We buy attachments for a group of municipalities and water boards. Their crews sort rubble, kerbs, branches and scrap with mini excavators of 1.5 to 2.5 t, and we invite designs for a rotating hydraulic sorting grapple.

1. Quantity is 120 a year under a framework contract. The price aim is €7,500 each, delivered.
2. It hangs from our hook coupler, size 00/05: two plates 20 mm thick, 156 mm apart inside. We lend the coupler gauge.
3. The machine supplies two double-acting circuits, whose four hoses end in G3/8 fittings. Gripping has 250 bar with peaks of 300 bar, and 15 l/min. Turning has 140 bar and 10 l/min. There is no electrical supply.
4. Payload is 500 kg. A burst hose must not drop it.
5. Closing force is 20 kN, both blades together, down to fully closed. Closing takes no more than 2 s.
6. The blade tips open to at least 600 mm.
7. It turns endlessly both ways, with 900 N m and at 110 degrees a second. Pushed against an obstacle, it gives way without damage.
8. Small machines lift little: no more than 130 kg, and no more than 900 mm high over everything, coupler plates included, at any jaw position.
9. It works in a 500 mm trench with the jaws opening along it, turned either way round.
10. One jaw often meets a stone first. Full grip pressure on that jaw alone must bend nothing permanently.
11. It lives outdoors in mud, grit and rain, and is pressure-washed.
12. Our depots renew the cutting edges with hand tools. Motor, hoses and seals are of standard sizes, so that we can tender spares separately.
13. Maker, type, serial number and mass are marked permanently where the operator can read them.

**Design reasoning**

**What the grip has to survive**

1. *Load cases.* An even grip at 250 bar sets wear and fatigue. One jaw blocked sets strength, because the whole closing effort then goes into that jaw. The payload is small beside both: half of 500 kg at each closed tip, 155 mm inboard of its pivot, gives 0.38 kN m and 31 bar in the cylinder.

2. *One cylinder between the jaws.* Two cylinders back to back would each have 153 mm. Each needs 179 mm for base, piston, gland and eye, plus 59 mm of stroke. One floating cylinder fits: 306 mm between pins when open, with a stroke of 118 mm. It also saves a second set of seals and valves, which serves the price.

3. *Bore 63, rod 35.* Thrust is 25 N/mm² × 3117 mm² = 78 kN.
   - Open, the arm is 69 mm, so each jaw gets 5.4 kN m. That is 17.6 kN at a tip 305 mm down.
   - Closed, the arm is 39 mm, so each jaw gets 3.0 kN m. That is 9.3 kN at 324 mm.
   - A 50 mm bore would leave 5.9 kN a blade. An 80 mm bore in the same 6 mm wall makes a 92 mm barrel, which runs about 4 mm into the link's lugs as the jaws close.

4. *A crossed link times the jaws.* It runs from the left jaw's upper eye to the right jaw's lower eye, crossing the line between the pivots, so the jaws turn opposite ways. With one jaw blocked near closed it carries 3.03 kN m / 27 mm = 111 kN. Two bars share this. Each foot runs in a fork of lever and link lug, so its 25 mm pin works in double shear. A collar lengthens the foot's bush to 25 mm: 55.5 kN / (25 × 25) = 89 MPa.

5. *Short pivot pins.* Pins right through would foul the barrel by 11 mm when the jaws close. Each jaw therefore hangs on two 80 mm pins, each passing a hinge lug, a frame boss and a lever. An open grip pushes each pivot with 78 + 17.6 = 95.6 kN, or 48 kN a pin. On a 25 × 33 mm bush that is 58 MPa.

6. *35 mm pins at the cylinder.* At the rod, 39 kN on an arm of 32 mm bends the pin to 300 MPa. With one jaw blocked the link adds 55.5 kN on 16 mm, which makes 510 MPa. A 25 mm pin would see about 810 MPa in an even grip alone, above the 750 MPa yield of 42CrMo4.

**Jaws that take abuse**

7. *Plate, not castings.* At 120 a year, patterns for cast jaws would load the price. Cut plate on a 60 × 6 mm tube needs only a welding jig, and both jaws take the same levers.

8. *Wear steel where it rubs or is highly loaded.* Cheeks (10 mm), levers (15 mm), link bars and blade carriers are 450 HB. With one jaw blocked, a lever's upper eye carries (78 + 111) / 2 = 94 kN on 2 × 11.5 × 15 mm: 272 MPa on average. That leaves S355 too little for the peak at the bore. Tubes, hinge lugs and slotted skins are S355.

9. *Reversible blades.* Each is 350 × 125 × 12 mm, bevelled on both long edges and held by three M12 bolts. The depot turns it before buying another.

**Turning without losing height**

10. *Slewing ring.* A hanging rotator adds its own height and swings when the operator pushes. The ring puts only 46 mm between frame and head. A payload at one tip tips it with 4.9 kN × 0.348 m = 1.7 kN m, about 11 kN on the worst of eight M10 bolts. Sixteen M8 screws hold the inner race.

11. *Motor behind the frame.* On the head it would stand 131 mm up beside the coupler. Under the frame's rear overhang it is sheltered, and its cover ends 203 mm from the slew axis. A 125 cm³ motor with an SAE A flange gives 240 N m. Through 19 and 78 teeth that is 985 N m, less up to 50 N m of estimated union drag.

12. *A bearing beside the pinion.* At 170 bar the teeth push with 985 N m × 170/140 / 0.117 m = 10.2 kN. A needle bearing in the milled motor seat takes this close to the teeth. They overhang it, so it sees up to an estimated 18 kN.

13. *No brake.* Shut valves hold the slew. A relief valve on the motor slips at 170 bar, so an obstacle turns the frame instead of loading the teeth further.

**Oil through a turning joint**

14. *Four passages.* With motor and cylinder both on the turning side, the union carries four lines through the ring's 90 mm bore. Its iron housing has G3/8 ports drilled right through and plugged on alternate sides, which gives the hose nuts room.

15. *Little side load on the union.* A 60 mm square block under the rotor floats in a 62 mm square hole in the frame, which takes the seal drag. Four short DN6 hoses leave it free: two for 310 bar to the cylinder, two for 207 bar to the motor. None crosses the slewing joint.

16. *Holding valve on the cylinder.* It bolts straight onto the closing port, so no hose lies between valve and load. There are no cables.

**Making**

- S355 and S460 plates: laser cut. Skins are slotted flat, then rolled.
- Wear plate: laser cut and preheated before welding. The blades' holes and bevels are milled cold, to keep their hardness.
- Pivot bores are finished in line after welding, and the ring's seats are faced then.
- Pins and bushes: turned, hardened and ground from 42CrMo4, which must change to 34CrNiMo6 for the pivot pins.
- Pinion: hobbed and case hardened. Motor seat and connection block: milled.
- Round parts of union and cylinder: turned. Rotor and rod are hard chromed, and the barrel is honed.
- Guards and motor cover: laser cut and folded.
- Bought: ring, motor, bearing, valves, seals, hoses, fittings and screws.

**Assembly and service**

1. Weld, bore and paint the head, frame, jaws and link; press in the bushes.
2. Screw the ring to the frame. Build the union into the head and bolt the head to the ring.
3. Bring in motor, seat, pinion and relief valve as one group from behind, lift it 52 mm and screw it up.
4. Fit the connection block and the motor's hoses.
5. Pin cylinder and link to both jaws, lift them into the frame and push in the pivot pins.
6. Connect the grip hoses; fit guards, belly plate and motor cover; grease and test.
7. Weigh the grapple, engrave the type plate and pin it to the front.

Each pin is held by one M8 screw. The cylinder's two pins come out with the jaws closed, when they stand clear of the frame plates. Four screws open the belly, and four the motor cover.

**Check against the brief**

The model that follows still lacks the turned eyes that the closing force calls for and the stronger pivot pins that a blocked jaw calls for, and must not be released without them.

| Need | Verdict |
|---|---|
| 120 a year, €7,500 | Not costed, which must be done before release. Served by one cylinder, cut plate and common levers |
| Coupler | Thickness and spacing met (20 and 156 mm); hook profile to be tested on the gauge |
| Supply | Met: two circuits, four G3/8 ports, no electrics |
| 500 kg, burst hose | Holding met: 31 bar against a 300 bar valve. Clamped by friction alone near closed, the load needs a coefficient of 0.30, as its weight also pushes the jaws open: 2.45 kN / ((3.03 − 0.38) kN m / 0.324 m); to be tested. Wet or oily steel can give less, so the manual demands that the blades close beneath smooth pieces and that people keep clear of any lifted load |
| 20 kN closing | Missed at 250 bar over the last 50 mm: 35 kN open, 18.7 kN closed. At 300 bar, 22.4 kN closed. The eyes of levers and link lugs must be turned 7° about the pivot, the upper ones inboard, which gives up spare opening for a closed arm of 69 × cos 48.7° = 45.5 mm. That makes 2 × 78 × 45.5/324 = 21.9 kN before pin friction, so the force is still to be tested. To be worked out first: the friction of pins and seals (if it takes more than 1.9 kN, the upper eyes must also stand further from the pivot), the outlines of lever and link lug round the moved eyes, the shorter stroke, the link's load, and the room for link, barrel and hoses over the whole swing |
| Closing in 2 s | Met: 118 mm at 80 mm/s, 1.5 s |
| 600 mm opening | Met: 690 mm between blade edges, and 2 × (155 + 359 × sin 24.9°) = 612 mm once the levers' eyes are turned |
| 900 N m, 110 degrees/s | To be tested: 935 N m before gear and ring friction, 117 degrees/s before leakage. Gear, ring and line losses must be summed before release: if they pass 35 N m, the union needs seals with less drag, as a larger motor or ratio would cost speed |
| Gives way | To be tested: the relief valve slips at 170 bar |
| 130 kg | To be weighed: estimated at 110 to 118 kg |
| 900 mm high | Met: 785 mm at the lowest point of the swing |
| 500 mm trench | Met: 210 + 203 = 413 mm |
| One jaw blocked | To be tested: an estimated 295 MPa at the pivot's plate rim at 250 bar. A 300 bar peak makes 295 × 1.2 = 354 MPa, which would just reach the yield of S355, so the front and rear plates are of S460. Each pivot pin takes (78 + 111 + 19) / 2 = 104 kN, which bends it to about 620 MPa. The peak makes about 745 MPa, too near the 750 MPa yield, so these pins must change to 34CrNiMo6 (900 MPa) |
| Mud and washing | To be tested: V-ring on the race, guard over the teeth, wiper on the rod |
| Edges, spares | Met: bolted blades; standard motor flange, hoses and seals |
| Marking | Met: maker, type, serial number and weighed mass are engraved in the type plate on the front, which the slew can turn toward the operator |

The weak spots are closing force at the very end, where the barrel has only 5 mm left beside the link's lugs, and the frame's corners at the pivots, where the cross tube leaves no room for more plate.

design.py (build123d, millimetres) builds the pieces and their assembly, and ends with product, the parts list, where each made piece names the folder of its shop programs. Its other words: bodies: what moves as one, the first standing still; joins: how the copies of a body hold; joints: a tree, each at 0 in the pose drawn; flexible: thin and springy; stops: copies that meet at the end of a range; loops: pins that close a linkage; couples: gears, screws, belts and cables; cables: drawn only; order: each copy with the way it comes from, and how far; show: about six seconds of the product at work; stands: false if it is held, hung or bolted down; mounted: what a wall, door or bench holds; part_of: the larger machine; digs: goes into the ground; carries: the load of its use; yearly: how many are made in a year; spec: the ratings, loads, sizes and flows of such a product; drives: what moves each axis; tools: tool points with their payload. Part 1 of 3:

FILE: design.py
"""Rotating sorting grapple with a slewing ring, for mini excavators of 1.5 to 2.5 t."""

import math

from build123d import *


# Axes
PIVOT_X, PIVOT_Z = 155, 305
HEAD_TURN = 1.5
STROKE, JAW_SWING = 118.1, 57.4  # of the cylinder and of each jaw, from fully open until the blades meet

# Threads, as (major diameter, pitch)
M5, M6, M8, M10, M12 = (5, 0.8), (6, 1), (8, 1.25), (10, 1.5), (12, 1.75)
M10_FINE, M16_FINE, M22_FINE, M66_FINE = (10, 1), (16, 1.5), (22, 1.5), (66, 1.5)
G14, G38, G12 = (13.16, 1.337), (16.66, 1.337), (20.96, 1.814)  # ISO 228 G1/4, G3/8 and G1/2
RELIEF_W = 4  # at the end of a thread
CLEAR = {M6: 6.6, M8: 9, M10: 11, M12: 13.5}  # ISO 273 medium
SINK = {M6: 13.6, M8: 18.1, M12: 27.1}  # for ISO 10642 heads
SUNK = 0.1  # of those heads under the face
LEAD = 0.5  # lead-in chamfer
WELD_PLAY = 0.2  # of a cut hole over what is welded into it; the beads are left off
DOWEL_D, DOWEL_L, DOWEL_HOLE = 8, 20, 12  # ISO 2338

# Pins, bushes and flags
PIN_D, PIN_PLAY, PIN_PROUD = 25, 0.08, 2
LEVER_PIN_D, LEVER_FLAG_R = 35, 22  # at both ends of the cylinder
BUSH_D, EYE_BUSH_D, BUSH_TIGHT, BUSH_L = 30, 40, 0.04, 33
BUSH_CLOSES = 0.03  # pressing a bush in closes its bore by this much, to the pin's size, H7
GREASE_AT, GREASE_W, GREASE_DEEP, GREASE_HOLE = 7.5, 4, 0.7, 3
FLAG_T, FLAG_REACH, FLAG_R, FLAG_TAIL_R = 6, 33, 17, 9

# Outlines are lists of circles (x, y, r), with tangents drawn round them: r = 0 is a corner, r < 0 a hollow

# Jaw, from its pivot: outboard and up
JAW_W, CHEEK_T, CHEEK_Y = 350, 10, 157
TUBE_AT, TUBE_D, TUBE_WALL, TUBE_PROUD = (67, 4), 60, 6, 3
BACK_AT, BACK_R, BACK_LEAN = (58, -80), 122, 3
THROAT_AT, THROAT_R = (50, -105), 70
TOOTH_AT, ROOT_AT, TOOTH_PITCH, TOOTH_LEAN, TEETH = (122, -178), (130, -189), 22, 10, 4
SKIN_T, SKIN_R, SKIN_FROM, SKIN_STRAIGHT = 6, 116, 74.4, 107
SLOT_W, SLOT_PITCH, SLOTS = 60, 105, 3
SLOT_ROWS = ((24, 116), (140, 232))  # from and to, along the skin from the tube
BLADE_X, BLADE_T, BLADE_H, BLADE_LAND, BLADE_BEVEL = 181, 12, 125, 3, 22
BLADE_BOLT_PITCH, BLADE_BOLTS, NUT_SEAT_D, NUT_SEAT_DEEP = 120, 3, 32, 8
CARRIER_T, CARRIER_H = 10, 80
ARM_T, LEVER_Y, LUG_Y, EYE_R = 15, 56, 114, 22  # levers, lugs and link bars share one thickness
UPPER_EYE, LOWER_EYE = (-2, 69), (-13, -54)
UPPER_EYE_R, UPPER_EYE_BLEND = 29, (61, 98, -40)
LUG_FLAG, UPPER_FLAG, LOWER_FLAG = 45, -19, 22  # where each flag points
COLLAR_D, COLLAR_L = 40, 8
LINK_LUG_T, LINK_LUG_EYE_R, LINK_LUG_ROOT_R = 10, 19, 37  # the eye passes under the barrel as the jaws close
JIG_NOTCH_X, JIG_NOTCH_L, JIG_NOTCH_W = 22, 16, 8
TOOTH_R, ROOT_R, LAST_ROOT = 3, 2.5, (144, -256, -3)
CHEEK_TIP = [(157, -268, 3), (171, -261, 0), (BLADE_X, -254, 0), (BLADE_X, -182, 0), (180.5, -168, 4)]
CHEEK_HEAD = [(*BACK_AT, BACK_R), (*TUBE_AT, 38), (26, 12, 5), (27, -6, 5), (*TUBE_AT, 39), (*THROAT_AT, -THROAT_R), (129, -166, -ROOT_R)]
HINGE_LUG = [(TUBE_AT[0], -37, 0), (TUBE_AT[0], 41, 0), (34, 0, 39.5), (0, 0, 23), (32, 0, 35)]
RIB_FROM, RIB_TO = -34, 12  # of the lever, round the tube and under the skin
RIB_SWEEP, RIB_TIP = (104, -94, -60), (164, -85)  # the rib runs out along the skin, between its rows of slots
HORN_BLEND, HORN_TO = (84, 80, -40), SKIN_FROM + 0.1  # the lever's horn lies over the tube, up to the skin's edge
LEVER = [HORN_BLEND, UPPER_EYE_BLEND, (*UPPER_EYE, UPPER_EYE_R), (-83, -10, -60), (*LOWER_EYE, EYE_R), (TUBE_AT[0], RIB_FROM, 0)]

# Link
LINK_Y, LINK_WAIST, LINK_TAPER, LINK_NECK_R, LINK_TAIL = 40, 14, 15, 80, (-36, 8, 10)
LINK_HEAD_R, LINK_FOOT_R = 31, 25  # round the upper and the lower pin
LINK_HEAD_NIPPLE, LINK_FOOT_NIPPLE = 14, 10  # along the flank toward the shank, clear of each eye's narrowest section
LINK_CLAMP_PITCH = 160  # of the holes that hold it for boring
LINK_COLLAR_D, LINK_COLLAR_L = 42, 10
BRIDGE_W, BRIDGE_H, TAIL_BRIDGE = 16, 10, LINK_TAIL[:2]
FOOT_BRIDGE_W, FOOT_BRIDGE = 40, (275, -4)

# Frame
FACE_Y, FACE_T, FACE_BOTTOM, FACE_HEEL, CORNER_R = 84, 12, 262, (120, 265), 31
NOSE_R, NOSE_BLEND = 35, 20  # behind the hinge lug the corner swells out to just clear the cross tube
TOP_Z, TOP_T, TOP_HALF, TOP_FRONT, TOP_REAR, TOP_CORNER = 470, 12, 127, -135, 200, 22
WINDOW_W, WINDOW_H = 91, 25
GRAPPLE_WINDOW = [(21, 376, -3), (27, 361, 11), (17.5, 348, -4), (35, 339, 15), (46, 331, 2.5), (37.5, 373, 3), (35, 385, -2), (26, 397, 1)]
CROSS_T, CROSS_AT, CROSS_LEAN, TAB_L, TAB_PROUD = 10, (123, 397), 14, 40, 1.5
ARCH_HALF, ARCH_TOP, ARCH_R, CROSS_SNIPE = 76, 63, 30, 8
BOSS_D, BOSS_Y, BOSS_NIPPLE = 45, 80, 50  # it stands proud of both faces of its plate, for a fillet weld on each
BELLY_T, BELLY_W, BELLY_L, BELLY_Z, BELLY_SCREW_X = 10, 110, 198, 270, 35
DRAIN_PITCH, DRAIN_L, DRAIN_W = 44, 90, 12  # the slots run with the plate's span
BELLY_NOTCH_W, BELLY_NOTCH_DEEP = 25, 12  # under each link bar
TYPE_AT, TYPE_W, TYPE_H, TYPE_T, TYPE_RIVET_X, RIVET_D, RIVET_L = (-90, 447), 62, 31, 1, 27, 3, 6
GUARD_T, GUARD_H, GUARD_HALF, GUARD_FRONT, GUARD_REAR, GUARD_CORNER, GUARD_HOLE = 2, 43, 126, 130, 185, 60, 220
GUARD_SEAM = 1  # between its halves, which slide out from under the head
SHEET_HOLE_D = 10  # M8, with room for the folds' scatter
COVER_BOLT_L, WASHER_T = 16, 1.6
FOOT_W, FOOT_L, FOOT_SHIFT, FOOT_BOLT, FOOT_RELIEF, GUARD_LIFT = 30, 23, 10, 14, 2, 0.5
COVER_T, COVER_HALF, COVER_DEEP, COVER_Z, COVER_H, COVER_FOOT, COVER_FLAP = 3, 78, 107, 305, 160, 32, 95
COVER_SCREWS = [(x, z) for x in (-97, 97) for z in (330, 435)]
VALVE_WINDOW, VALVE_WINDOW_AT, MOTOR_DROP = (112, 116, 8), (-8, 384), 52  # the slew drive goes in this far below its place, with its valve on

# Slewing ring and its drive
MODULE, RING_TEETH, PINION_TEETH, BACKLASH = 3, 78, 19, 0.25
RING_H, RING_BORE, INNER_D, INNER_H, RACE_GAP, NECK_D, BALL_D, BALLS = 48, 90, 152, 37, 2, 214, 14, 30
GEAR_FROM, GEAR_W, RING_DOWEL_HOLE = 9, 25, 11
V_RING_BORE = 149  # drawn under the race that it is stretched onto; as sold it is smaller still
SKIM, DECK_SEAT, HEAD_SEAT = 1, (82, 154), (144, 216)  # the races lie on rings that are faced flat after welding
INNER_BOLT_R, INNER_PLACES, INNER_SINK = 57, 18, 9
OUTER_BOLT_R, OUTER_BOLT_PITCH, OUTER_DOWEL = 96, 15, 57
SEAT_L, SEAT_W, SEAT_T, SEAT_CHAMFER = 136, 90, 25, 4
SEAT_PILOT_D, SEAT_PLAY, SEAT_LIP_D = 72, 0.05, 56
SEAT_CLIP_T, SEAT_GROOVE_D, SEAT_GROOVE_W = 2, 65, 2.15  # DIN 472 circlip
SPIGOT_D, SPIGOT_H, MOTOR_BOLT_X, MOTOR_FLANGE_T = 82.5, 8, 53.2, 13  # SAE A two-bolt flange
SHAFT_D, SHAFT_H, KEY_W, KEY_H, KEY_L, KEY_FROM, KEY_SUNK = 25, 55, 8, 7, 32, 18, 4  # DIN 6885 key
MOTOR_PORT_X, MOTOR_PORT_Y, MOTOR_PORT_DOWN = 18, 48, 47
BEARING_BORE, BEARING_RACE_D, BEARING_D, BEARING_W, BEARING_INNER_W = 40, 48, 62, 22, 23  # needle roller bearing NA4908-2RS
SHAFT_WASHER_D, SHAFT_WASHER_T = 44, 4  # ISO 7089
PINION_L, PINION_W, PINION_NECK_D, JOURNAL_L, KEYWAY_TO = 58, 28, 47, 22, 15.8
PINION_JOURNAL, BEARING_SEAT_D = BEARING_BORE + 0.01, BEARING_D - 0.02  # k6 and N7
END_PLATE_D, END_PLATE_T, END_PLATE_PILOT = 38, 4, 4

# Head
HEAD_Z, HEAD_T, HEAD_W, HEAD_L, HEAD_CORNER = 528, 12, 220, 300, 10
HOOK_T, HOOK_X = 20, 78
# Hook plate for the hook coupler of size 00/05: foot, back, horn, pin seat, shoulder, saddle, nose and wedge seat.
# The wedge draws the saddle onto the coupler's second pin
HOOK = [(-141, 0, 0), (140, 0, 0), (96, 105, 40), (82, 151, 38), (52, 169, 7), (85, 144, -13), (25, 110, 30), (-58, 104, 10), (-85, 90, -14),
        (-120, 105, 12), (-181, 81, 5), (-182, 71, 4), (-142, 63, -13), (-131, 27, 15)]
HOOK_WINDOW = [(45, 43, 5), (33, 54, 5), (-40, 54, 5), (-48, 43, 5)]
GUSSET_T, GUSSET_L, GUSSET_H, GUSSET_SNIPE = 10, 40, 33, 6
LEFT_GUSSET_Y, RIGHT_GUSSET_Y = 14, 58  # the left pair stands clear of the lowest port's hose
PORT_POCKET_W, PORT_POCKET_TO, PORT_POCKET_DEEP = 28, 65, 5  # room for a socket on the lowest port's stud

# Rotary union, from the underside of its flange
UNION_D, UNION_L, UNION_FLAT, UNION_FLAT_FROM, UNION_TURN = 66, 121, 30.5, 15, -126
UNION_FLANGE_D, UNION_FLANGE_T, UNION_BOLT_R = 98, 7, 43
PORT_FIRST, PORT_PITCH, PORTS, SPOT_D, SPOT_DEEP = 32, 24, 4, 23, 0.3
GAUGE_Z, GAUGE_TURN, GAUGE_FLAT = PORT_FIRST + PORT_PITCH, -54, 31  # level with the second port, where its full thread misses the seals
PORT_PLUG_L, WAY_PLUG_L, WAY_PLUG_THREAD = 12, 8, 11
ROTOR_D, ROTOR_PLAY, ROTOR_END_PLAY, ROTOR_PROUD, ROTOR_FOOT_D, ROTOR_FOOT_H = 35, 0.08, 0.2, 5, 64, 22
OIL_GROOVE_D, OIL_WAIST_D, OIL_GROOVE_W = 39, 32, 16
SEAL_GROOVE_D, SEAL_GROOVE_W = 42.5, 3.2  # ISO 7425-2, for rotary seals
WAIST_RAMP = 3  # lifts the seals over each waist as the rotor goes in
WAY_D, WAY_OFF, WAY_DRILL, CROSS_WAY_D, CROSS_WAY_DOWN = 8, 7, 76, 6, 4
SHIM_D, SHIM_T, CLIP_T, CLIP_GROOVE_D, CLIP_GROOVE_W = 45, 1, 1.5, 33, 1.6  # DIN 471 circlip
BLOCK_W, BLOCK_H, BLOCK_CORNER, BLOCK_PLAY, BLOCK_SCREW_Y, BLOCK_DOWEL_X = 60, 69, 4, 2, 21, 22
BLOCK_PORT_Y, BLOCK_PORT_UP, BLOCK_WAY_DEEP, BLOCK_WAY_LEAN, FACE_SEAL_D, FACE_SEAL_DEEP = 15, 16, 56, 9, 12, 1.2
BLOCK_PORT_YS = (10, *[BLOCK_PORT_Y] * 3)  # the first stands further in, to widen the loop of its short hose
BLOCK_PORT_HOLE, BLOCK_SCREW_HOLE, BELLY_SCREW_HOLE = (15, 20), (14, 17), (17, 20)  # tapped and drilled depths

# Cylinder, along its axis from the base pin
BORE_D, BARREL_D, ROD_D, ROD_PLAY, PISTON_PLAY = 63, 75, 35, 0.1, 0.1
BASE_FROM, BASE_T, BASE_SPIGOT, BASE_LUG_T = 40, 13, 6, 25
BASE_LUG_FROM, BASE_LUG_NARROW, BASE_LUG_WIDE = 15, 27, 30
BARREL_L, BASE_PORT, ROD_PORT, BARREL_FLAT, OIL_HOLE_D = 207, 73, 215, 35.8, 8
PORT_BOSS_D, PORT_BOSS_L = 22, 14
PISTON_L, PISTON_NOSE_D, PISTON_NOSE_L, PISTON_SEAL_AT, PISTON_SEAL_D, PISTON_SEAL_W = 34, 50, 16, 22, 52, 4.15
ROD_THREAD, PISTON_THREAD, ROD_RELIEF_D, ROD_RELIEF_W = (1, 23), (0, 24), 19.7, 2.5
SPIGOT_BORE, ROD_GROOVE_D, ROD_GROOVE_W, ROD_SEAL_AT, ROD_L = 24, 20, 3.15, 28, 226
PISTON_CHAMFER = 3  # keeps the rod port open if the piston runs on to the gland
GLAND_L, GLAND_IN, GLAND_THREAD, GLAND_NECK_D, GLAND_RING_AT, GLAND_RING_D, GLAND_RING_W = 50, 40, (20, 31), 63, 4, 58, 5.4
BACK_UP_T, GLAND_LAND, SEAL_LEAD = 1.4, 3, 2.5  # the bore runs on by the land behind the back-up ring
ROD_SEAL_FROM, ROD_SEAL_D, ROD_SEAL_W, WIPER_D, WIPER_W = 26, 43, 6, 45, 7
LOCK_AT, LOCK_L, SPANNER_D, SPANNER_DEEP, PISTON_SPANNER_R, GLAND_SPANNER_R = 4.5, 6, 6, 6, 18, 30
RAM_EYE_D, SIDE_PLAY, BASE_NIPPLE, ROD_NIPPLE = 55, 1, 62, 95

# Valves, each from the face that it is bolted to
HOLD_T, HOLD_TURN, HOLD_L, HOLD_TOP, HOLD_INLET_UP, HOLD_CAP_X = 28, 20, 40, 24, 16.5, -20  # turned to clear the lever
BANJO_R, TEE_TOP, TEE_INLET_UP, PILOT_TUBE_D, PILOT_TUBE_UP = 13, 22, 18, 8, 8
RELIEF_T, RELIEF_SIZE, RELIEF_MID, RELIEF_INLET_PITCH, RELIEF_INLET_UP = 40, (88, 58), 12, 32, 25.5
BANJO_HEAD, BANJO_HEAD_H, BANJO_PLAY = {G14: 19, G12: 26}, 6, 0.4

# Hose fittings, ISO 8434-1 series 10L
STUD_L = {G14: 12, G12: 14}  # ISO 1179
ADAPTER_HEX, CONE_L, ELBOW_RISE, BLOCK_ELBOW_RISE, ELBOW_REACH = 6, 11, 18, 38, 24
BLOCK_ELBOW_DIP = 6  # degrees below the level
NUT_L, NUT_GRIP, HOSE_END_L, HOSE_D, HOSE_BORE = 15, 9, 37, 12, 6
PIPE_D, PIPE_IN = 10, 7  # the seat in a stud's cone


def polar(radius, angle, about=(0, 0)):
    return about[0] + radius * math.cos(math.radians(angle)), about[1] + radius * math.sin(math.radians(angle))


def row(count, pitch):
    return [(k - (count - 1) / 2) * pitch for k in range(count)]


# Sizes that follow from those above
DECK_Z, HEAD_TOP = TOP_Z + TOP_T, HEAD_Z + HEAD_T
RING_Z = DECK_Z - SKIM
RAM_X, RAM_Z = PIVOT_X + UPPER_EYE[0], PIVOT_Z + UPPER_EYE[1]
LINK_RUN, LINK_FALL = RAM_X + PIVOT_X + LOWER_EYE[0], UPPER_EYE[1] - LOWER_EYE[1]
LINK_L, LINK_SLOPE = math.hypot(LINK_RUN, LINK_FALL), math.degrees(math.atan2(LINK_FALL, LINK_RUN))
LEVER_OUT, LUG_OUT, FACE_OUT = LEVER_Y + ARM_T, LUG_Y + ARM_T, FACE_Y + FACE_T
PIVOT_PIN_L = LUG_OUT + FLAG_T + PIN_PROUD - LEVER_Y - SIDE_PLAY
LEVER_PIN_L = 2 * LEVER_OUT + FLAG_T + PIN_PROUD
BASE_EYE_L, ROD_EYE_L = 2 * (LEVER_Y - SIDE_PLAY), 2 * (LINK_Y - SIDE_PLAY)
LINK_LUG_Y = LINK_Y - LINK_COLLAR_L - SIDE_PLAY - LINK_LUG_T
LINK_LUG_WAY = math.degrees(math.atan2(LOWER_EYE[1] - TUBE_AT[1], LOWER_EYE[0] - TUBE_AT[0]))  # from the cross tube to the lower eye
TUBE_L, INNER_W = 2 * (CHEEK_Y + CHEEK_T + TUBE_PROUD), 2 * CHEEK_Y
BLADE_MID = BLADE_H / 2 - PIVOT_Z
CARRIER_TOP = polar(SKIN_STRAIGHT, BACK_LEAN - 90, polar(SKIN_R - SKIN_T, BACK_LEAN, BACK_AT))[1]
CARRIER_BOLT_Y = BLADE_MID - CARRIER_TOP + CARRIER_H / 2
CROSS_UP = (TOP_Z - CROSS_AT[1]) / math.cos(math.radians(CROSS_LEAN)) - CROSS_T / 2 * math.tan(math.radians(CROSS_LEAN))
MOTOR_Y, MOTOR_Z = MODULE * (RING_TEETH + PINION_TEETH) / 2, TOP_Z - SEAT_T
# From the motor's flange. The end screw clamps the bearing's inner ring between the pinion's shoulder and the washer on the shaft
SEAT_H, INNER_RING_FROM = SEAT_T + TOP_T, SPIGOT_H + SHAFT_WASHER_T
BEARING_FROM, PINION_FROM = INNER_RING_FROM + (BEARING_INNER_W - BEARING_W) / 2, INNER_RING_FROM + BEARING_INNER_W - JOURNAL_L
BEARING_TOP, PINION_Z = BEARING_FROM + BEARING_W, MOTOR_Z + PINION_FROM
UNION_Z = HEAD_Z - UNION_FLANGE_T
ROTOR_Z = UNION_Z - ROTOR_END_PLAY - ROTOR_FOOT_H
ROTOR_TO_UNION = UNION_Z - ROTOR_Z
ROTOR_L, CLIP_Z = ROTOR_TO_UNION + UNION_L + ROTOR_PROUD, ROTOR_TO_UNION + UNION_L + SHIM_T
BLOCK_Z = ROTOR_Z - BLOCK_H
BARREL_FROM = BASE_FROM + BASE_T
PISTON_FROM, GLAND_FROM = BARREL_FROM + BASE_SPIGOT, BARREL_FROM + BARREL_L - GLAND_IN
ROD_EYE_AT, RAM_PORT_PITCH = 2 * RAM_X - PISTON_FROM, ROD_PORT - BASE_PORT
PORT_LEVELS = [PORT_FIRST + k * PORT_PITCH for k in range(PORTS)]
SEAL_LEVELS = [PORT_FIRST + (k - 0.5) * PORT_PITCH for k in range(PORTS + 1)]
# The rotor's drillings, from the lowest port up: slew left, slew right, close, open
WAYS = [(-WAY_OFF, WAY_OFF), (-WAY_OFF, -WAY_OFF), (WAY_OFF, -WAY_OFF), (WAY_OFF, WAY_OFF)]
WAY_FACES = [180, 180, -90, 0]  # the way in which each leaves the connection block
WAY_TOPS = [ROTOR_TO_UNION + level - CROSS_WAY_DOWN for level in PORT_LEVELS]
LONG_WAYS = [way for way, top in zip(WAYS, WAY_TOPS) if top > WAY_DRILL]
BLOCK_SCREWS = [(0, -BLOCK_SCREW_Y), (0, BLOCK_SCREW_Y)]
INNER_HOLES = [polar(INNER_BOLT_R, 10 + k * 360 / INNER_PLACES) for k in range(INNER_PLACES)]
INNER_DOWELS = INNER_HOLES[:: INNER_PLACES // 2]
INNER_BOLTS = [hole for hole in INNER_HOLES if hole not in INNER_DOWELS]
OUTER_BOLTS = [polar(OUTER_BOLT_R, side + step) for side in (-90, 90) for step in row(4, OUTER_BOLT_PITCH)]
OUTER_DOWELS = [polar(OUTER_BOLT_R, OUTER_DOWEL + side) for side in (0, 180)]
RING_NIPPLE = polar(OUTER_BOLT_R, 180 - OUTER_DOWEL)
UNION_BOLTS = [polar(UNION_BOLT_R, 90 * k) for k in range(4)]
UNION_FLANGE_HOLES = [polar(UNION_BOLT_R, 90 * k - UNION_TURN) for k in range(4)]
MOTOR_BOLTS = [(-MOTOR_BOLT_X, 0), (MOTOR_BOLT_X, 0)]
BELLY_SCREWS = [(x, y) for x in (-BELLY_SCREW_X, BELLY_SCREW_X) for y in (-FACE_Y - FACE_T / 2, FACE_Y + FACE_T / 2)]
TYPE_RIVETS = [(TYPE_AT[0] + x, TYPE_AT[1]) for x in (-TYPE_RIVET_X, TYPE_RIVET_X)]
LUG_SCREW = polar(FLAG_REACH, LUG_FLAG)
LEVER_SCREWS = [polar(FLAG_REACH, UPPER_FLAG, UPPER_EYE), polar(FLAG_REACH, LOWER_FLAG, LOWER_EYE)]


def guard_sides(deep):
    """The five sides of a half guard, anticlockwise: where its bend starts and ends, the angle it faces, and its foot's shift along it (None: no foot)."""
    half, end = GUARD_HALF - 2 * GUARD_T, deep - 2 * GUARD_T
    right = [(half, GUARD_SEAM / 2), (half, end - GUARD_CORNER), (half - GUARD_CORNER, end)]
    corners = right + [(-x, y) for x, y in reversed(right)]
    return [(corners[k], corners[k + 1], 45 * k, shift) for k, shift in enumerate((None, FOOT_SHIFT, None, -FOOT_SHIFT, None))]


def foot_middle(start, end, facing, shift):
    return polar(shift, facing + 90, ((start[0] + end[0]) / 2, (start[1] + end[1]) / 2))


def guard_holes(deep):
    return [polar(2 * GUARD_T + FOOT_BOLT, side[2], foot_middle(*side)) for side in guard_sides(deep) if side[3]]


GUARD_BOLTS = [(-x, -y) for x, y in guard_holes(GUARD_FRONT)] + guard_holes(GUARD_REAR)


# Sketches and cutters that several pieces use


def wrapped(circles):
    """A plate's outline: tangents and arcs drawn anticlockwise round circles (x, y, r)."""
    tangents = []
    for (x0, y0, r0), (x1, y1, r1) in zip(circles, circles[1:] + circles[:1]):
        normal = math.degrees(math.atan2(y1 - y0, x1 - x0) - math.acos((r0 - r1) / math.hypot(x1 - x0, y1 - y0)))
        tangents.append((polar(r0, normal, (x0, y0)), polar(r1, normal, (x1, y1)), r1))
    with BuildSketch() as plate:
        with BuildLine():
            for (start, end, radius), following in zip(tangents, tangents[1:] + tangents[:1]):
                line = Line(start, end)
                if radius:
                    TangentArc(end, following[0], tangent=line % 1)
        make_face()
    return plate.sketch


def both_sides(right):
    """The circles of a symmetric outline, from those of its right half."""
    return right + [(-x, y, r) for x, y, r in reversed(right)]


def section(points):
    """A turned piece's half section through (diameter, z), for revolving about Z."""
    with BuildSketch(Plane.XZ) as half:
        Polygon(*[(d / 2, z) for d, z in points], align=None)
    return half.sketch


def ring_section(bore, outside, length, edge=LEAD, mouth=LEAD):
    return section([(bore + 2 * mouth, 0), (outside - 2 * edge, 0), (outside, edge), (outside, length - edge),
                    (outside - 2 * edge, length), (bore + 2 * mouth, length), (bore, length - mouth), (bore, mouth)])


def point_of(drill):
    return drill / 2 / math.tan(math.radians(59))


def core_of(thread):
    """The tapping drill."""
    return {G14: 11.8, G38: 15}.get(thread, round(thread[0] - thread[1] + 0.01, 1))


def minor_of(thread):
    """What the lathe bores before it cuts an inside thread."""
    return round(thread[0] - 1.08 * thread[1], 1)


def drilled(d, depth):
    """A blind hole down from the origin, with the drill's point."""
    with BuildPart() as hole:
        revolve(section([(0, 0), (0, -depth - point_of(d)), (d, -depth), (d, 0)]), Axis.Z)
    return hole.part


def tapped(thread, length, depth):
    """A blind tapped hole down from the origin."""
    with BuildPart() as hole:
        add(drilled(core_of(thread), depth))
        Cylinder(thread[0] / 2, length, align=HANGING)
    return hole.part


def gear_outline(teeth):
    """Involute teeth of 20 degrees, the first on +X."""
    pitch_r = MODULE * teeth / 2
    base_r, root_r, tip_r = pitch_r * math.cos(math.radians(20)), pitch_r - 1.25 * MODULE, pitch_r + MODULE

    def involute(radius):
        pressure = math.acos(min(base_r / radius, 1))
        return math.degrees(math.tan(pressure) - pressure)

    def half(radius):
        return math.degrees((math.pi * MODULE / 2 - BACKLASH) / 2 / pitch_r) + involute(pitch_r) - involute(radius)

    foot_r = max(base_r, root_r)
    with BuildSketch() as tooth:
        with BuildLine():
            for side in (-1, 1):
                ThreePointArc(*[polar(r, side * half(r)) for r in (foot_r, (foot_r + tip_r) / 2, tip_r)])
                Line(polar(foot_r, side * half(foot_r)), (root_r - MODULE, 0) if foot_r == root_r else polar(root_r - 1, side * half(foot_r)))
            if foot_r > root_r:
                Line(polar(root_r - 1, -half(foot_r)), polar(root_r - 1, half(foot_r)))
            CenterArc((0, 0), tip_r, -half(tip_r), 2 * half(tip_r))
        make_face()
    with BuildSketch() as gear:
        Circle(root_r + 0.01)
        with PolarLocations(0, teeth):
            add(tooth.sketch)
    return gear.sketch


def facing(origin, z_dir, x_dir):
    return Plane(origin, x_dir, z_dir).location


def radial(radius, angle, z):
    """On a round piece's side, looking out."""
    return facing((*polar(radius, angle), z), (*polar(1, angle), 0), (0, 0, 1))


STANDING, HANGING = (Align.CENTER, Align.CENTER, Align.MIN), (Align.CENTER, Align.CENTER, Align.MAX)
UPSIDE_DOWN = Rot(180, 0, 0)


def pin_bores(places, d, thickness):
    """Bores through a plate, with a lead-in at each mouth."""
    with BuildPart() as bores:
        with Locations(*places):
            Cylinder(d / 2, thickness, align=STANDING)
            Cone(d / 2 + LEAD, d / 2, LEAD, align=STANDING)
        with Locations(*[(x, y, thickness) for x, y in places]):
            Cone(d / 2, d / 2 + LEAD, LEAD, align=HANGING)
    return bores.part


# Head


def ring_seat(inside, outside):
    with BuildSketch() as seat:
        Circle(outside / 2)
        Circle(inside / 2, mode=Mode.SUBTRACT)
    return seat.sketch


def head_plate_blank():
    with BuildSketch() as blank:
        RectangleRounded(HEAD_W, HEAD_L, HEAD_CORNER)
        Circle(UNION_D / 2 + WELD_PLAY, mode=Mode.SUBTRACT)
    return blank.sketch


def make_head_plate():
    with BuildPart() as plate:
        extrude(head_plate_blank(), HEAD_T)
        extrude(ring_seat(*HEAD_SEAT), SKIM, mode=Mode.SUBTRACT)
        with BuildSketch(Plane.XY.offset(HEAD_T)):
            with Locations(polar(PORT_POCKET_TO / 2, UNION_TURN)):
                SlotOverall(PORT_POCKET_TO, PORT_POCKET_W, rotation=UNION_TURN)
        extrude(amount=-PORT_POCKET_DEEP, mode=Mode.SUBTRACT)
        with Locations(*OUTER_BOLTS):
            Hole(CLEAR[M10] / 2)
        with Locations(*OUTER_DOWELS):
            Hole(DOWEL_D / 2)
        with Locations(RING_NIPPLE):
            Hole(M6[0] / 2)
        with Locations(*[(x, y, HEAD_T) for x, y in UNION_BOLTS]):
            CounterSinkHole(CLEAR[M6] / 2, SINK[M6] / 2, counter_sink_angle=90)
    return plate.part


def hook_plate_blank():
    with BuildSketch() as blank:
        add(wrapped(HOOK))
        add(wrapped(HOOK_WINDOW), mode=Mode.SUBTRACT)
    return blank.sketch


def make_hook_plate():
    with BuildPart() as plate:
        extrude(hook_plate_blank(), HOOK_T)
    return plate.part


def gusset_blank():
    return wrapped([(GUSSET_SNIPE, 0, 0), (GUSSET_L, 0, 0), (GUSSET_L, GUSSET_SNIPE, 0), (12, GUSSET_H - 10, 10), (0, GUSSET_H, 0), (0, GUSSET_SNIPE, 0)])


def make_gusset():
    with BuildPart() as gusset:
        extrude(gusset_blank(), GUSSET_T)
    return gusset.part


# Rotary union


def make_union_housing():
    """Each G3/8 port goes right through, and is plugged on alternate sides to give the hose nuts room."""
    with BuildPart() as housing:
        revolve(section([(ROTOR_D + 2, 0), (UNION_FLANGE_D - 1, 0), (UNION_FLANGE_D, LEAD), (UNION_FLANGE_D, UNION_FLANGE_T - LEAD),
                         (UNION_FLANGE_D - 1, UNION_FLANGE_T), (UNION_D, UNION_FLANGE_T),
                         (UNION_D, UNION_L - 1), (UNION_D - 2, UNION_L), (ROTOR_D + 1, UNION_L), (ROTOR_D, UNION_L - LEAD), (ROTOR_D, 1)]), Axis.Z)
        with Locations(*[(0, 0, z) for z in PORT_LEVELS]):
            Cylinder(OIL_GROOVE_D / 2, OIL_GROOVE_W, mode=Mode.SUBTRACT)
        with Locations(*[(0, 0, z) for z in SEAL_LEVELS]):
            Cylinder(SEAL_GROOVE_D / 2, SEAL_GROOVE_W, mode=Mode.SUBTRACT)
        with Locations(*[radial(UNION_FLAT, side, UNION_FLAT_FROM) for side in (0, 180)]):
            Box(UNION_L, UNION_D, 5, align=(Align.MIN, Align.CENTER, Align.MIN), mode=Mode.SUBTRACT)
        with Locations(*[radial(UNION_FLAT, side, z) for side in (0, 180) for z in PORT_LEVELS]):
            Cylinder(SPOT_D / 2, SPOT_DEEP, align=HANGING, mode=Mode.SUBTRACT)
            Cylinder(G38[0] / 2, UNION_FLAT, align=HANGING, mode=Mode.SUBTRACT)
        with Locations(radial(GAUGE_FLAT, GAUGE_TURN, GAUGE_Z)):  # gauge port, for setting the slew's relief valves
            Cylinder(SPOT_D / 2, 5, align=STANDING, mode=Mode.SUBTRACT)
            Cylinder(G38[0] / 2, GAUGE_FLAT, align=HANGING, mode=Mode.SUBTRACT)
        with Locations(*UNION_FLANGE_HOLES):
            Hole(M6[0] / 2)
    return housing.part


def waist(level, journal):
    """Its corners (diameter, z), from the top down."""
    middle, half = ROTOR_TO_UNION + level, OIL_GROOVE_W / 2
    edge = half - WAIST_RAMP + WAIST_RAMP * (ROTOR_D + 1 - OIL_WAIST_D) / (journal - OIL_WAIST_D)
    return [(ROTOR_D + 1, middle + edge), (OIL_WAIST_D, middle + half - WAIST_RAMP), (OIL_WAIST_D, middle - half + WAIST_RAMP), (ROTOR_D + 1, middle - edge)]


def make_union_rotor():
    """The two long drillings are made from both ends and plugged on top."""
    journal = ROTOR_D - ROTOR_PLAY
    with BuildPart() as rotor:
        revolve(section([(0, 0), (ROTOR_FOOT_D - 1, 0), (ROTOR_FOOT_D, LEAD), (ROTOR_FOOT_D, ROTOR_FOOT_H - LEAD), (ROTOR_FOOT_D - 1, ROTOR_FOOT_H), (journal, ROTOR_FOOT_H),
                         (journal, CLIP_Z), (CLIP_GROOVE_D, CLIP_Z), (CLIP_GROOVE_D, CLIP_Z + CLIP_GROOVE_W),
                         (journal, CLIP_Z + CLIP_GROOVE_W), (journal, ROTOR_L - 1), (journal - 1.2, ROTOR_L), (0, ROTOR_L)]), Axis.Z)
        for level in PORT_LEVELS:  # waists keep the cross holes' edges off the seals
            revolve(section(waist(level, journal)), Axis.Z, mode=Mode.SUBTRACT)
        for (x, y), top in zip(WAYS, WAY_TOPS):
            with Locations(Pos(x, y) * UPSIDE_DOWN):
                add(drilled(WAY_D, min(top + 1, WAY_DRILL)), mode=Mode.SUBTRACT)
            with Locations(radial(ROTOR_D / 2, math.degrees(math.atan2(y, x)), top)):
                Cylinder(CROSS_WAY_D / 2, ROTOR_D / 2 - math.hypot(x, y), align=HANGING, mode=Mode.SUBTRACT)
        with Locations(*[(x, y, ROTOR_L) for x, y in LONG_WAYS]):
            add(tapped(M10_FINE, WAY_PLUG_THREAD, WAY_DRILL), mode=Mode.SUBTRACT)
        with Locations(*[Pos(x, y) * UPSIDE_DOWN for x, y in BLOCK_SCREWS]):
            add(tapped(M10, *BLOCK_SCREW_HOLE), mode=Mode.SUBTRACT)
        with Locations(Pos(BLOCK_DOWEL_X, 0) * UPSIDE_DOWN):
            add(drilled(DOWEL_D, DOWEL_HOLE), mode=Mode.SUBTRACT)
    return rotor.part


def block_ports():
    ports = []
    for (x, y), angle, port_y in zip(WAYS, WAY_FACES, BLOCK_PORT_YS):
        over_way = math.copysign(BLOCK_PORT_Y, x), math.copysign(port_y, y)
        ports.append(Pos(*over_way) * radial(BLOCK_W / 2 - BLOCK_PORT_Y, angle, BLOCK_PORT_UP))
    return ports


def block_ways():
    """Each starts under a drilling of the rotor and leans outward, to meet its port squarely."""
    return [Location((x, y, BLOCK_H), math.degrees(math.atan2(y, x))) * Rot(0, -BLOCK_WAY_LEAN, 0) for x, y in WAYS]


def make_connection_block():
    """Its square stands in the top plate's square hole, so the frame turns the rotor and puts no side load on it"""
    with BuildPart() as block:
        with BuildSketch():
            RectangleRounded(BLOCK_W, BLOCK_W, BLOCK_CORNER)
        extrude(amount=BLOCK_H)
        with Locations(*block_ways()):
            add(drilled(WAY_D, BLOCK_WAY_DEEP), mode=Mode.SUBTRACT)
        with Locations(*[(x, y, BLOCK_H) for x, y in WAYS]):
            Cylinder(FACE_SEAL_D / 2, FACE_SEAL_DEEP, align=HANGING, mode=Mode.SUBTRACT)
        with Locations(*BLOCK_SCREWS):
            Hole(CLEAR[M10] / 2)
        with Locations((BLOCK_DOWEL_X, 0, BLOCK_H)):
            add(drilled(DOWEL_D, DOWEL_HOLE), mode=Mode.SUBTRACT)
        with Locations(*block_ports()):
            add(tapped(G14, *BLOCK_PORT_HOLE), mode=Mode.SUBTRACT)
    return block.part


# Frame


def top_plate_blank():
    with BuildSketch() as blank:
        with Locations((0, (TOP_FRONT + TOP_REAR) / 2)):
            RectangleRounded(2 * TOP_HALF, TOP_REAR - TOP_FRONT, TOP_CORNER)
        RectangleRounded(BLOCK_W + BLOCK_PLAY, BLOCK_W + BLOCK_PLAY, 3, mode=Mode.SUBTRACT)
    return blank.sketch


def make_top_plate():
    with BuildPart() as plate:
        extrude(top_plate_blank(), TOP_T)
        extrude(Plane.XY.offset(TOP_T) * ring_seat(*DECK_SEAT), -SKIM, mode=Mode.SUBTRACT)
        with Locations(*INNER_BOLTS, *GUARD_BOLTS):
            Hole(M8[0] / 2)
        with Locations(*INNER_DOWELS):
            Hole(DOWEL_D / 2)
        with Locations((0, MOTOR_Y)):
            Hole(SEAT_PILOT_D / 2)
            with Locations(*MOTOR_BOLTS):
                Hole(M12[0] / 2)
    return plate.part


def face_plate_blank(front):
    pivots = [Location((-PIVOT_X, PIVOT_Z), 0), Location((PIVOT_X, PIVOT_Z), 180)]
    with BuildSketch() as blank:
        add(wrapped(both_sides([(BELLY_W / 2 + LEAD, BELLY_Z, 0), (BELLY_W / 2 + LEAD, FACE_BOTTOM, 0), (*FACE_HEEL, 0), (PIVOT_X, PIVOT_Z, CORNER_R), (TOP_HALF, TOP_Z, 0)])))
        with Locations(*pivots):
            Circle(NOSE_R)
        fillet([corner for corner in blank.vertices() if math.isclose(math.hypot(abs(corner.X) - PIVOT_X, corner.Y - PIVOT_Z), NOSE_R, abs_tol=0.01)], NOSE_BLEND)
        with Locations(*pivots):
            Circle((BOSS_D + WELD_PLAY) / 2, mode=Mode.SUBTRACT)
        with Locations(*[Location((side * CROSS_AT[0], CROSS_AT[1]), 90 + side * CROSS_LEAN) for side in (-1, 1)]):
            SlotCenterToCenter(TAB_L, CROSS_T + 2 * WELD_PLAY, mode=Mode.SUBTRACT)
        if front:
            with Locations((0, TOP_Z)):
                SlotOverall(WINDOW_W, 2 * WINDOW_H, mode=Mode.SUBTRACT)
            add(wrapped(both_sides(GRAPPLE_WINDOW)), mode=Mode.SUBTRACT)
        else:
            with Locations(VALVE_WINDOW_AT):
                RectangleRounded(*VALVE_WINDOW, mode=Mode.SUBTRACT)
    return blank.sketch


def belly_holes():
    return [facing((x, BELLY_Z, FACE_T / 2), (0, -1, 0), (1, 0, 0)) for x in (-BELLY_SCREW_X, BELLY_SCREW_X)]


def make_front_plate():
    with BuildPart() as plate:
        extrude(face_plate_blank(True), FACE_T)
        with Locations(*belly_holes()):
            add(tapped(M6, *BELLY_SCREW_HOLE), mode=Mode.SUBTRACT)
        with Locations(*[(x, y, FACE_T) for x, y in TYPE_RIVETS]):
            add(drilled(RIVET_D, RIVET_L + 1), mode=Mode.SUBTRACT)
    return plate.part


def make_rear_plate():
    with BuildPart() as plate:
        extrude(face_plate_blank(False), FACE_T)
        with Locations(*belly_holes()):
            add(tapped(M6, *BELLY_SCREW_HOLE), mode=Mode.SUBTRACT)
        with Locations(*COVER_SCREWS):
            Hole(M8[0] / 2)
    return plate.part


def cross_plate_blank():
    """An arch over the cylinder and hoses. Its tabs are plug welded in the face plates."""
    tab = FACE_OUT + TAB_PROUD
    return wrapped(both_sides([(ARCH_HALF - ARCH_R, ARCH_TOP - ARCH_R, -ARCH_R), (FACE_Y, -TAB_L / 2, 0), (tab, -TAB_L / 2, 0),
                               (tab, TAB_L / 2, 0), (FACE_Y, TAB_L / 2, 0), (FACE_Y, CROSS_UP - CROSS_SNIPE, 0), (FACE_Y - CROSS_SNIPE, CROSS_UP, 0)]))


def make_cross_plate():
    with BuildPart() as plate:
        extrude(cross_plate_blank(), CROSS_T)
    return plate.part


def make_pivot_boss():
    with BuildPart() as boss:
        revolve(ring_section(BUSH_D, BOSS_D, BUSH_L), Axis.Z)
        with Locations(radial(BOSS_D / 2, 0, BUSH_L - GREASE_AT)):
            Cylinder(M6[0] / 2, BOSS_D / 2, align=HANGING, mode=Mode.SUBTRACT)
    return boss.part


def make_motor_seat():
    """Holds the motor's SAE A spigot and the pinion's bearing in line; its pilot in the top plate sets the mesh, and its chamfers clear the frame's weld"""
    pilot = SEAT_PILOT_D - SEAT_PLAY
    with BuildPart() as seat:
        Box(SEAT_L, SEAT_W, SEAT_T, align=STANDING)
        chamfer(seat.edges().filter_by(Axis.X).group_by(Axis.Z)[-1], SEAT_CHAMFER)
        revolve(section([(0, SEAT_T), (pilot, SEAT_T), (pilot, SEAT_H - 1), (pilot - 2, SEAT_H), (0, SEAT_H)]), Axis.Z)
        revolve(section([(0, 0), (SPIGOT_D + 1, 0), (SPIGOT_D, LEAD), (SPIGOT_D, SPIGOT_H), (BEARING_SEAT_D + 1, SPIGOT_H), (BEARING_SEAT_D, SPIGOT_H + LEAD),
                         (BEARING_SEAT_D, BEARING_TOP), (SEAT_LIP_D, BEARING_TOP), (SEAT_LIP_D, SEAT_H), (0, SEAT_H)]), Axis.Z, mode=Mode.SUBTRACT)
        with Locations((0, 0, BEARING_FROM)):
            Cylinder(SEAT_GROOVE_D / 2, SEAT_GROOVE_W, align=HANGING, mode=Mode.SUBTRACT)
        with Locations(*MOTOR_BOLTS):
            Hole(CLEAR[M12] / 2)
    return seat.part


def belly_plate_blank():
    with BuildSketch() as blank:
        RectangleRounded(BELLY_W, BELLY_L, 6)
        with GridLocations(DRAIN_PITCH, 0, 2, 1):
            SlotOverall(DRAIN_L, DRAIN_W, rotation=90, mode=Mode.SUBTRACT)
        with GridLocations(BELLY_W, 2 * LINK_Y + ARM_T, 2, 2):
            RectangleRounded(2 * BELLY_NOTCH_DEEP, BELLY_NOTCH_W, 6, mode=Mode.SUBTRACT)
    return blank.sketch


def make_belly_plate():
    with BuildPart() as plate:
        extrude(belly_plate_blank(), BELLY_T)
        with Locations(*[(x, y, BELLY_T) for x, y in BELLY_SCREWS]):
            CounterSinkHole(CLEAR[M6] / 2, SINK[M6] / 2, counter_sink_angle=90)
    return plate.part


def type_plate_blank():
    with BuildSketch() as blank:
        RectangleRounded(TYPE_W, TYPE_H, 1.5)
        with GridLocations(2 * TYPE_RIVET_X, 0, 2, 1):
            Circle(RIVET_D / 2 + WELD_PLAY, mode=Mode.SUBTRACT)
    return blank.sketch


def make_type_plate():
    with BuildPart() as plate:
        extrude(type_plate_blank(), TYPE_T)
    return plate.part


def fold(t, leg):
    """Section of sheet that leaves the origin along +X, under y = 0, and turns down on an inside radius of t to end at y = -leg."""
    with BuildSketch() as bent:
        with Locations((0, -2 * t)):
            Circle(2 * t)
            Circle(t, mode=Mode.SUBTRACT)
            Rectangle(2 * t, 2 * t, align=Align.MIN, mode=Mode.INTERSECT)
        with Locations((t, -leg)):
            Rectangle(t, leg - 2 * t, align=Align.MIN)
    return bent.sketch


def across(point, z, angle):
    """The upright plane through a point whose X looks along that angle."""
    return Plane((*point, z), (*polar(1, angle), 0), (*polar(1, angle - 90), 0))


def foot_plane(point, t, angle):
    """Where a wall that was folded down at this point turns outward again, to lie on z = 0."""
    return Plane((*polar(t, angle, point), 2 * t), (0, 0, -1), (*polar(1, angle + 90), 0))


def guard_top(deep):
    sides = guard_sides(deep)
    with BuildSketch() as top:
        Polygon(*[side[0] for side in sides], sides[-1][1], align=None)
        Circle(GUARD_HOLE / 2, mode=Mode.SUBTRACT)
    return top.sketch

def half_guard(deep):
    """Each wall is folded down from the top, and the corner seams are left unwelded"""
    t = GUARD_T
    with BuildPart() as guard:
        extrude(Plane.XY.offset(GUARD_H - t) * guard_top(deep), t)
        for start, end, angle, shift in guard_sides(deep):
            extrude(across(end, GUARD_H, angle) * fold(t, GUARD_H - GUARD_LIFT), math.dist(start, end))
            if shift:
                middle = foot_middle(start, end, angle, shift)
                with Locations(Location((*middle, 0), angle)):
                    Box(6 * t, FOOT_W + 2 * FOOT_RELIEF, 3 * t, align=STANDING, mode=Mode.SUBTRACT)
                    with Locations((1.5 * t, 0, 2 * t)):
                        Box(t, FOOT_W, t, align=STANDING)
                extrude(foot_plane(middle, t, angle) * fold(t, FOOT_L + t), FOOT_W / 2, both=True)
        with Locations(*guard_holes(deep)):
            Hole(SHEET_HOLE_D / 2)
    return guard.part


def make_front_guard():
    return half_guard(GUARD_FRONT)


def make_rear_guard():
    return half_guard(GUARD_REAR)


def make_motor_cover():
    """Lies with its feet on z = 0 and its flap at y = 0"""
    t, half = COVER_T, COVER_HALF - 2 * COVER_T
    with BuildPart() as cover:
        with Locations((0, 2 * t, COVER_DEEP)):
            Box(2 * half, COVER_H - 2 * t, t, align=(Align.CENTER, Align.MIN, Align.MAX))
        for side, angle in ((1, 0), (-1, 180)):
            middle = (side * half, COVER_H / 2 + t)
            extrude(across(middle, COVER_DEEP, angle) * fold(t, COVER_DEEP - 2 * t), COVER_H / 2 - t, both=True)
            extrude(foot_plane(middle, t, angle) * fold(t, COVER_FOOT + t), COVER_H / 2 - t, both=True)
        extrude(across((0, 2 * t), COVER_DEEP, -90) * fold(t, COVER_FLAP), half, both=True)
        with Locations(*[(x, z - COVER_Z) for x, z in COVER_SCREWS]):
            Hole(SHEET_HOLE_D / 2)
    return cover.part


# Slew drive


def make_pinion():
    journal, teeth_from = PINION_JOURNAL, PINION_L - PINION_W
    with BuildPart() as pinion:
        revolve(section([(0, 0), (journal - 1, 0), (journal, LEAD), (journal, JOURNAL_L), (PINION_NECK_D, JOURNAL_L), (PINION_NECK_D, teeth_from), (0, teeth_from)]), Axis.Z)
        extrude(Plane.XY.offset(teeth_from) * gear_outline(PINION_TEETH), PINION_W)
        add(pin_bores([(0, 0)], SHAFT_D, PINION_L), mode=Mode.SUBTRACT)
        Box(KEYWAY_TO, KEY_W, PINION_L, align=(Align.MIN, Align.CENTER, Align.MIN), mode=Mode.SUBTRACT)
    return pinion.part


def make_end_plate():
    pilot = SHAFT_D - 0.2
    with BuildPart() as plate:
        revolve(section([(0, -END_PLATE_PILOT), (pilot - 1, -END_PLATE_PILOT), (pilot, LEAD - END_PLATE_PILOT), (pilot, 0), (END_PLATE_D, 0),
                         (END_PLATE_D, END_PLATE_T - LEAD), (END_PLATE_D - 1, END_PLATE_T), (0, END_PLATE_T)]), Axis.Z)
        with Locations((0, 0, END_PLATE_T)):
            CounterSinkHole(CLEAR[M8] / 2, SINK[M8] / 2, counter_sink_angle=90)
    return plate.part


# Jaws


def cheek_blank():
    teeth = []
    for k in range(TEETH):
        teeth += [(*polar(k * TOOTH_PITCH, TOOTH_LEAN - 90, TOOTH_AT), TOOTH_R), (*polar(k * TOOTH_PITCH, TOOTH_LEAN - 90, ROOT_AT), -ROOT_R)]
    with BuildSketch() as blank:
        add(wrapped([*CHEEK_TIP, *CHEEK_HEAD, *teeth[:-1], LAST_ROOT]))
        with Locations(TUBE_AT):
            Circle((TUBE_D + WELD_PLAY) / 2, mode=Mode.SUBTRACT)
        with Locations((JIG_NOTCH_X, TUBE_AT[1])):  # notch for the welding jig
            SlotOverall(JIG_NOTCH_L, JIG_NOTCH_W, mode=Mode.SUBTRACT)
    return blank.sketch


def make_cheek():
    with BuildPart() as cheek:
        extrude(cheek_blank(), CHEEK_T)
    return cheek.part


def make_cross_tube():
    with BuildPart() as tube:
        revolve(ring_section(TUBE_D - 2 * TUBE_WALL, TUBE_D, TUBE_L, edge=2), Axis.Z)
    return tube.part


def saddled(circles):
    """An arm whose outboard end sits on half of the cross tube."""
    with BuildSketch() as arm:
        add(wrapped(circles))
        with Locations(TUBE_AT):
            Circle((TUBE_D + WELD_PLAY) / 2, mode=Mode.SUBTRACT)
    return arm.sketch


def hinge_lug_outline():
    return saddled(HINGE_LUG)


def make_hinge_lug():
    with BuildPart() as lug:
        extrude(hinge_lug_outline(), ARM_T)
        add(pin_bores([(0, 0)], PIN_D, ARM_T), mode=Mode.SUBTRACT)
        with Locations(LUG_SCREW):
            Hole(M8[0] / 2)
    return lug.part


def lever_outline():
    """Its horn butts on the skin's edge and its rib tapers out under the skin, so that neither ends abruptly on a thin wall."""
    inside, far = SKIN_R - SKIN_T - WELD_PLAY / 2, TUBE_AT[0] + SKIN_R
    with BuildSketch() as lever:
        add(wrapped([(TUBE_AT[0], RIB_FROM, 0), RIB_SWEEP, (*RIB_TIP, 0), (far, RIB_TIP[1], 0), (far, RIB_TO, 0), (TUBE_AT[0], RIB_TO, 0)]))
        add(wrapped([(*BACK_AT, inside), (*polar(SKIN_STRAIGHT, BACK_LEAN - 90, BACK_AT), inside)]), mode=Mode.INTERSECT)
        add(wrapped([*LEVER, *[(*polar(r, HORN_TO, BACK_AT), 0) for r in (inside, BACK_R)]]))
        with Locations(TUBE_AT):
            Circle((TUBE_D + WELD_PLAY) / 2, mode=Mode.SUBTRACT)
    return lever.sketch


def make_lever():
    """Both jaws take the same lever, so the lower eyes of the left jaw stay empty."""
    with BuildPart() as lever:
        extrude(lever_outline(), ARM_T)
        add(pin_bores([(0, 0), LOWER_EYE], PIN_D, ARM_T), mode=Mode.SUBTRACT)
        add(pin_bores([UPPER_EYE], LEVER_PIN_D, ARM_T), mode=Mode.SUBTRACT)
        with Locations(*LEVER_SCREWS):
            Hole(M8[0] / 2)
    return lever.part


def make_lever_collar():
    """Carries the pivot pin out to the frame's boss, so that the flags have room inside the frame"""
    with BuildPart() as collar:
        revolve(ring_section(PIN_D, COLLAR_D, COLLAR_L), Axis.Z)
    return collar.part


def link_lug_outline():
    return saddled([*[(*polar(LINK_LUG_ROOT_R, LINK_LUG_WAY + side, TUBE_AT), 0) for side in (90, -90)], (*LOWER_EYE, LINK_LUG_EYE_R)])


def make_link_lug():
    """On the right jaw only. With the lever beside it, it makes a fork round one foot of the link, so that the pin works in double shear"""
    with BuildPart() as lug:
        extrude(link_lug_outline(), LINK_LUG_T)
        add(pin_bores([LOWER_EYE], PIN_D, LINK_LUG_T), mode=Mode.SUBTRACT)
    return lug.part


SKIN_MID_R = SKIN_R - SKIN_T / 2
SKIN_ARC = SKIN_MID_R * math.radians(SKIN_FROM - BACK_LEAN)


def skin_blank():
    """The skin laid flat: X runs from the tube to the blade."""
    with BuildSketch() as blank:
        Rectangle(SKIN_ARC + SKIN_STRAIGHT, INNER_W, align=(Align.MIN, Align.CENTER))
        for start, end in SLOT_ROWS:
            with Locations(*[((start + end) / 2, y) for y in row(SLOTS, SLOT_PITCH)]):
                SlotOverall(end - start, SLOT_W, mode=Mode.SUBTRACT)
    return blank.sketch


def skin_point(along, y, lift):
    """Where a point of the flat skin lies after rolling, lift outside its middle."""
    angle = SKIN_FROM - math.degrees(min(along, SKIN_ARC) / SKIN_MID_R)
    return (*polar(max(along - SKIN_ARC, 0), BACK_LEAN - 90, polar(SKIN_MID_R + lift, angle, BACK_AT)), y)


def skin_slot(start, end):
    """A slot as rolling leaves it, with walls square to the skin: a loft between two flat outlines, one inside the skin and one outside."""
    r, middle = SLOT_W / 2, (start + end) / 2
    half = [polar(r, a, (end - r, 0)) for a in range(-90, 91, 15)], [(end - r, r), (start + r, r)]
    runs = [*half, *[[(2 * middle - x, -y) for x, y in run] for run in half]]

    def on_flat(x, y, level):
        lean = (min(x, SKIN_ARC) - min(middle, SKIN_ARC)) / SKIN_MID_R
        return skin_point(x, y, (SKIN_MID_R + level) / math.cos(lean) - SKIN_MID_R)

    with BuildPart() as slot:
        loft([Face(Wire([Edge.make_spline([on_flat(x, y, level) for x, y in run]) for run in runs])) for level in (-3 * SKIN_T, SKIN_T)], ruled=True)
    return slot.part


def make_skin():
    with BuildPart() as skin:
        with BuildSketch():
            with BuildLine():
                for lift in (-SKIN_T / 2, SKIN_T / 2):
                    CenterArc(BACK_AT, SKIN_MID_R + lift, BACK_LEAN, SKIN_FROM - BACK_LEAN)
                    Line(skin_point(SKIN_ARC, 0, lift), skin_point(SKIN_ARC + SKIN_STRAIGHT, 0, lift))
                for along in (0, SKIN_ARC + SKIN_STRAIGHT):
                    Line(skin_point(along, 0, -SKIN_T / 2), skin_point(along, 0, SKIN_T / 2))
            make_face()
        extrude(amount=INNER_W / 2, both=True)
        with Locations(*[(0, 0, y) for y in row(SLOTS, SLOT_PITCH)]):
            for start, end in SLOT_ROWS:
                add(skin_slot(start, end), mode=Mode.SUBTRACT)
    return skin.part


def blade_carrier_blank():
    with BuildSketch() as blank:
        Rectangle(INNER_W, CARRIER_H)
    return blank.sketch


def make_blade_carrier():
    with BuildPart() as carrier:
        extrude(blade_carrier_blank(), CARRIER_T)
        with Locations(*[(x, CARRIER_BOLT_Y, CARRIER_T) for x in row(BLADE_BOLTS, BLADE_BOLT_PITCH)]):
            CounterSinkHole(CLEAR[M12] / 2, SINK[M12] / 2, counter_sink_angle=90)
    return carrier.part


def make_blade():
    """Reversible: both long edges are bevelled on the inner face, which is the top here."""
    half = BLADE_H / 2
    with BuildPart() as blade:
        with BuildSketch(Plane.YZ):
            Polygon((-half, 0), (half, 0), (half, BLADE_LAND), (half - BLADE_BEVEL, BLADE_T), (BLADE_BEVEL - half, BLADE_T), (-half, BLADE_LAND), align=None)
        extrude(amount=JAW_W / 2, both=True)
        with Locations(*[Pos(x, 0) * UPSIDE_DOWN for x in row(BLADE_BOLTS, BLADE_BOLT_PITCH)]):
            CounterBoreHole(CLEAR[M12] / 2, NUT_SEAT_D / 2, NUT_SEAT_DEEP)
    return blade.part


# Link, pins and bushes

LINK_HEAD, LINK_FOOT = (0, 0), (LINK_L, 0)
LINK_CLAMPS = [(LINK_L / 2 + x, 0) for x in row(2, LINK_CLAMP_PITCH)]
LINK_NIPPLES = [Pos(*eye) * radial(radius, 90 - side * LINK_TAPER, GREASE_AT) * Pos(0, side * along)
                for eye, radius, along, side in ((LINK_HEAD, LINK_HEAD_R, LINK_HEAD_NIPPLE, 1), (LINK_FOOT, LINK_FOOT_R, LINK_FOOT_NIPPLE, -1))]


def link_neck(eye_r):
    """How far from an eye's centre its tapering flank has run out into the shank."""
    taper = math.radians(LINK_TAPER)
    return (eye_r + LINK_NECK_R - (LINK_WAIST + LINK_NECK_R) * math.cos(taper)) / math.sin(taper)


def link_bar_outline():
    necks = [(x, LINK_WAIST + LINK_NECK_R, -LINK_NECK_R) for x in (LINK_L - link_neck(LINK_FOOT_R), link_neck(LINK_HEAD_R))]
    return wrapped([(*LINK_FOOT, LINK_FOOT_R), *necks, (*LINK_HEAD, LINK_HEAD_R), LINK_TAIL, (*LINK_HEAD, LINK_HEAD_R), *[(x, -y, r) for x, y, r in reversed(necks)]])


def make_link_bar():
    """When one jaw meets the work first, the two bars pass the other jaw's whole torque: up to 111 kN at 250 bar."""
    with BuildPart() as bar:
        extrude(link_bar_outline(), ARM_T)
        add(pin_bores([LINK_HEAD], EYE_BUSH_D, ARM_T), mode=Mode.SUBTRACT)
        add(pin_bores([LINK_FOOT], BUSH_D, ARM_T), mode=Mode.SUBTRACT)
        with Locations(*LINK_CLAMPS):
            Hole(CLEAR[M6] / 2)
        with Locations(*LINK_NIPPLES):
            Cylinder(M6[0] / 2, LINK_FOOT_R, align=HANGING, mode=Mode.SUBTRACT)
    return bar.part


def link_collar_outline():
    with BuildSketch() as outline:
        Circle(LINK_COLLAR_D / 2)
    return outline.sketch


def make_link_collar():
    """Widens the link's foot inward, to seat the whole length of its bush"""
    with BuildPart() as collar:
        extrude(link_collar_outline(), LINK_COLLAR_L)
        add(pin_bores([(0, 0)], BUSH_D, LINK_COLLAR_L), mode=Mode.SUBTRACT)
    return collar.part


def make_link_bridge():
    with BuildPart() as bridge:
        Box(BRIDGE_W, BRIDGE_H, 2 * LINK_Y)
    return bridge.part


def make_foot_bridge():
    """Ties both feet of the link close behind their collars, and keeps their bushes square to the pin"""
    with BuildPart() as bridge:
        Box(FOOT_BRIDGE_W, BRIDGE_H, 2 * LINK_Y)
    return bridge.part


def pin(size, length):
    """The head end, which is welded into the flag, is at z = 0."""
    d = size - PIN_PLAY
    with BuildPart() as bar:
        revolve(section([(0, 0), (d - 2, 0), (d, 1), (d, length - 2), (d - 2, length), (0, length)]), Axis.Z)
    return bar.part
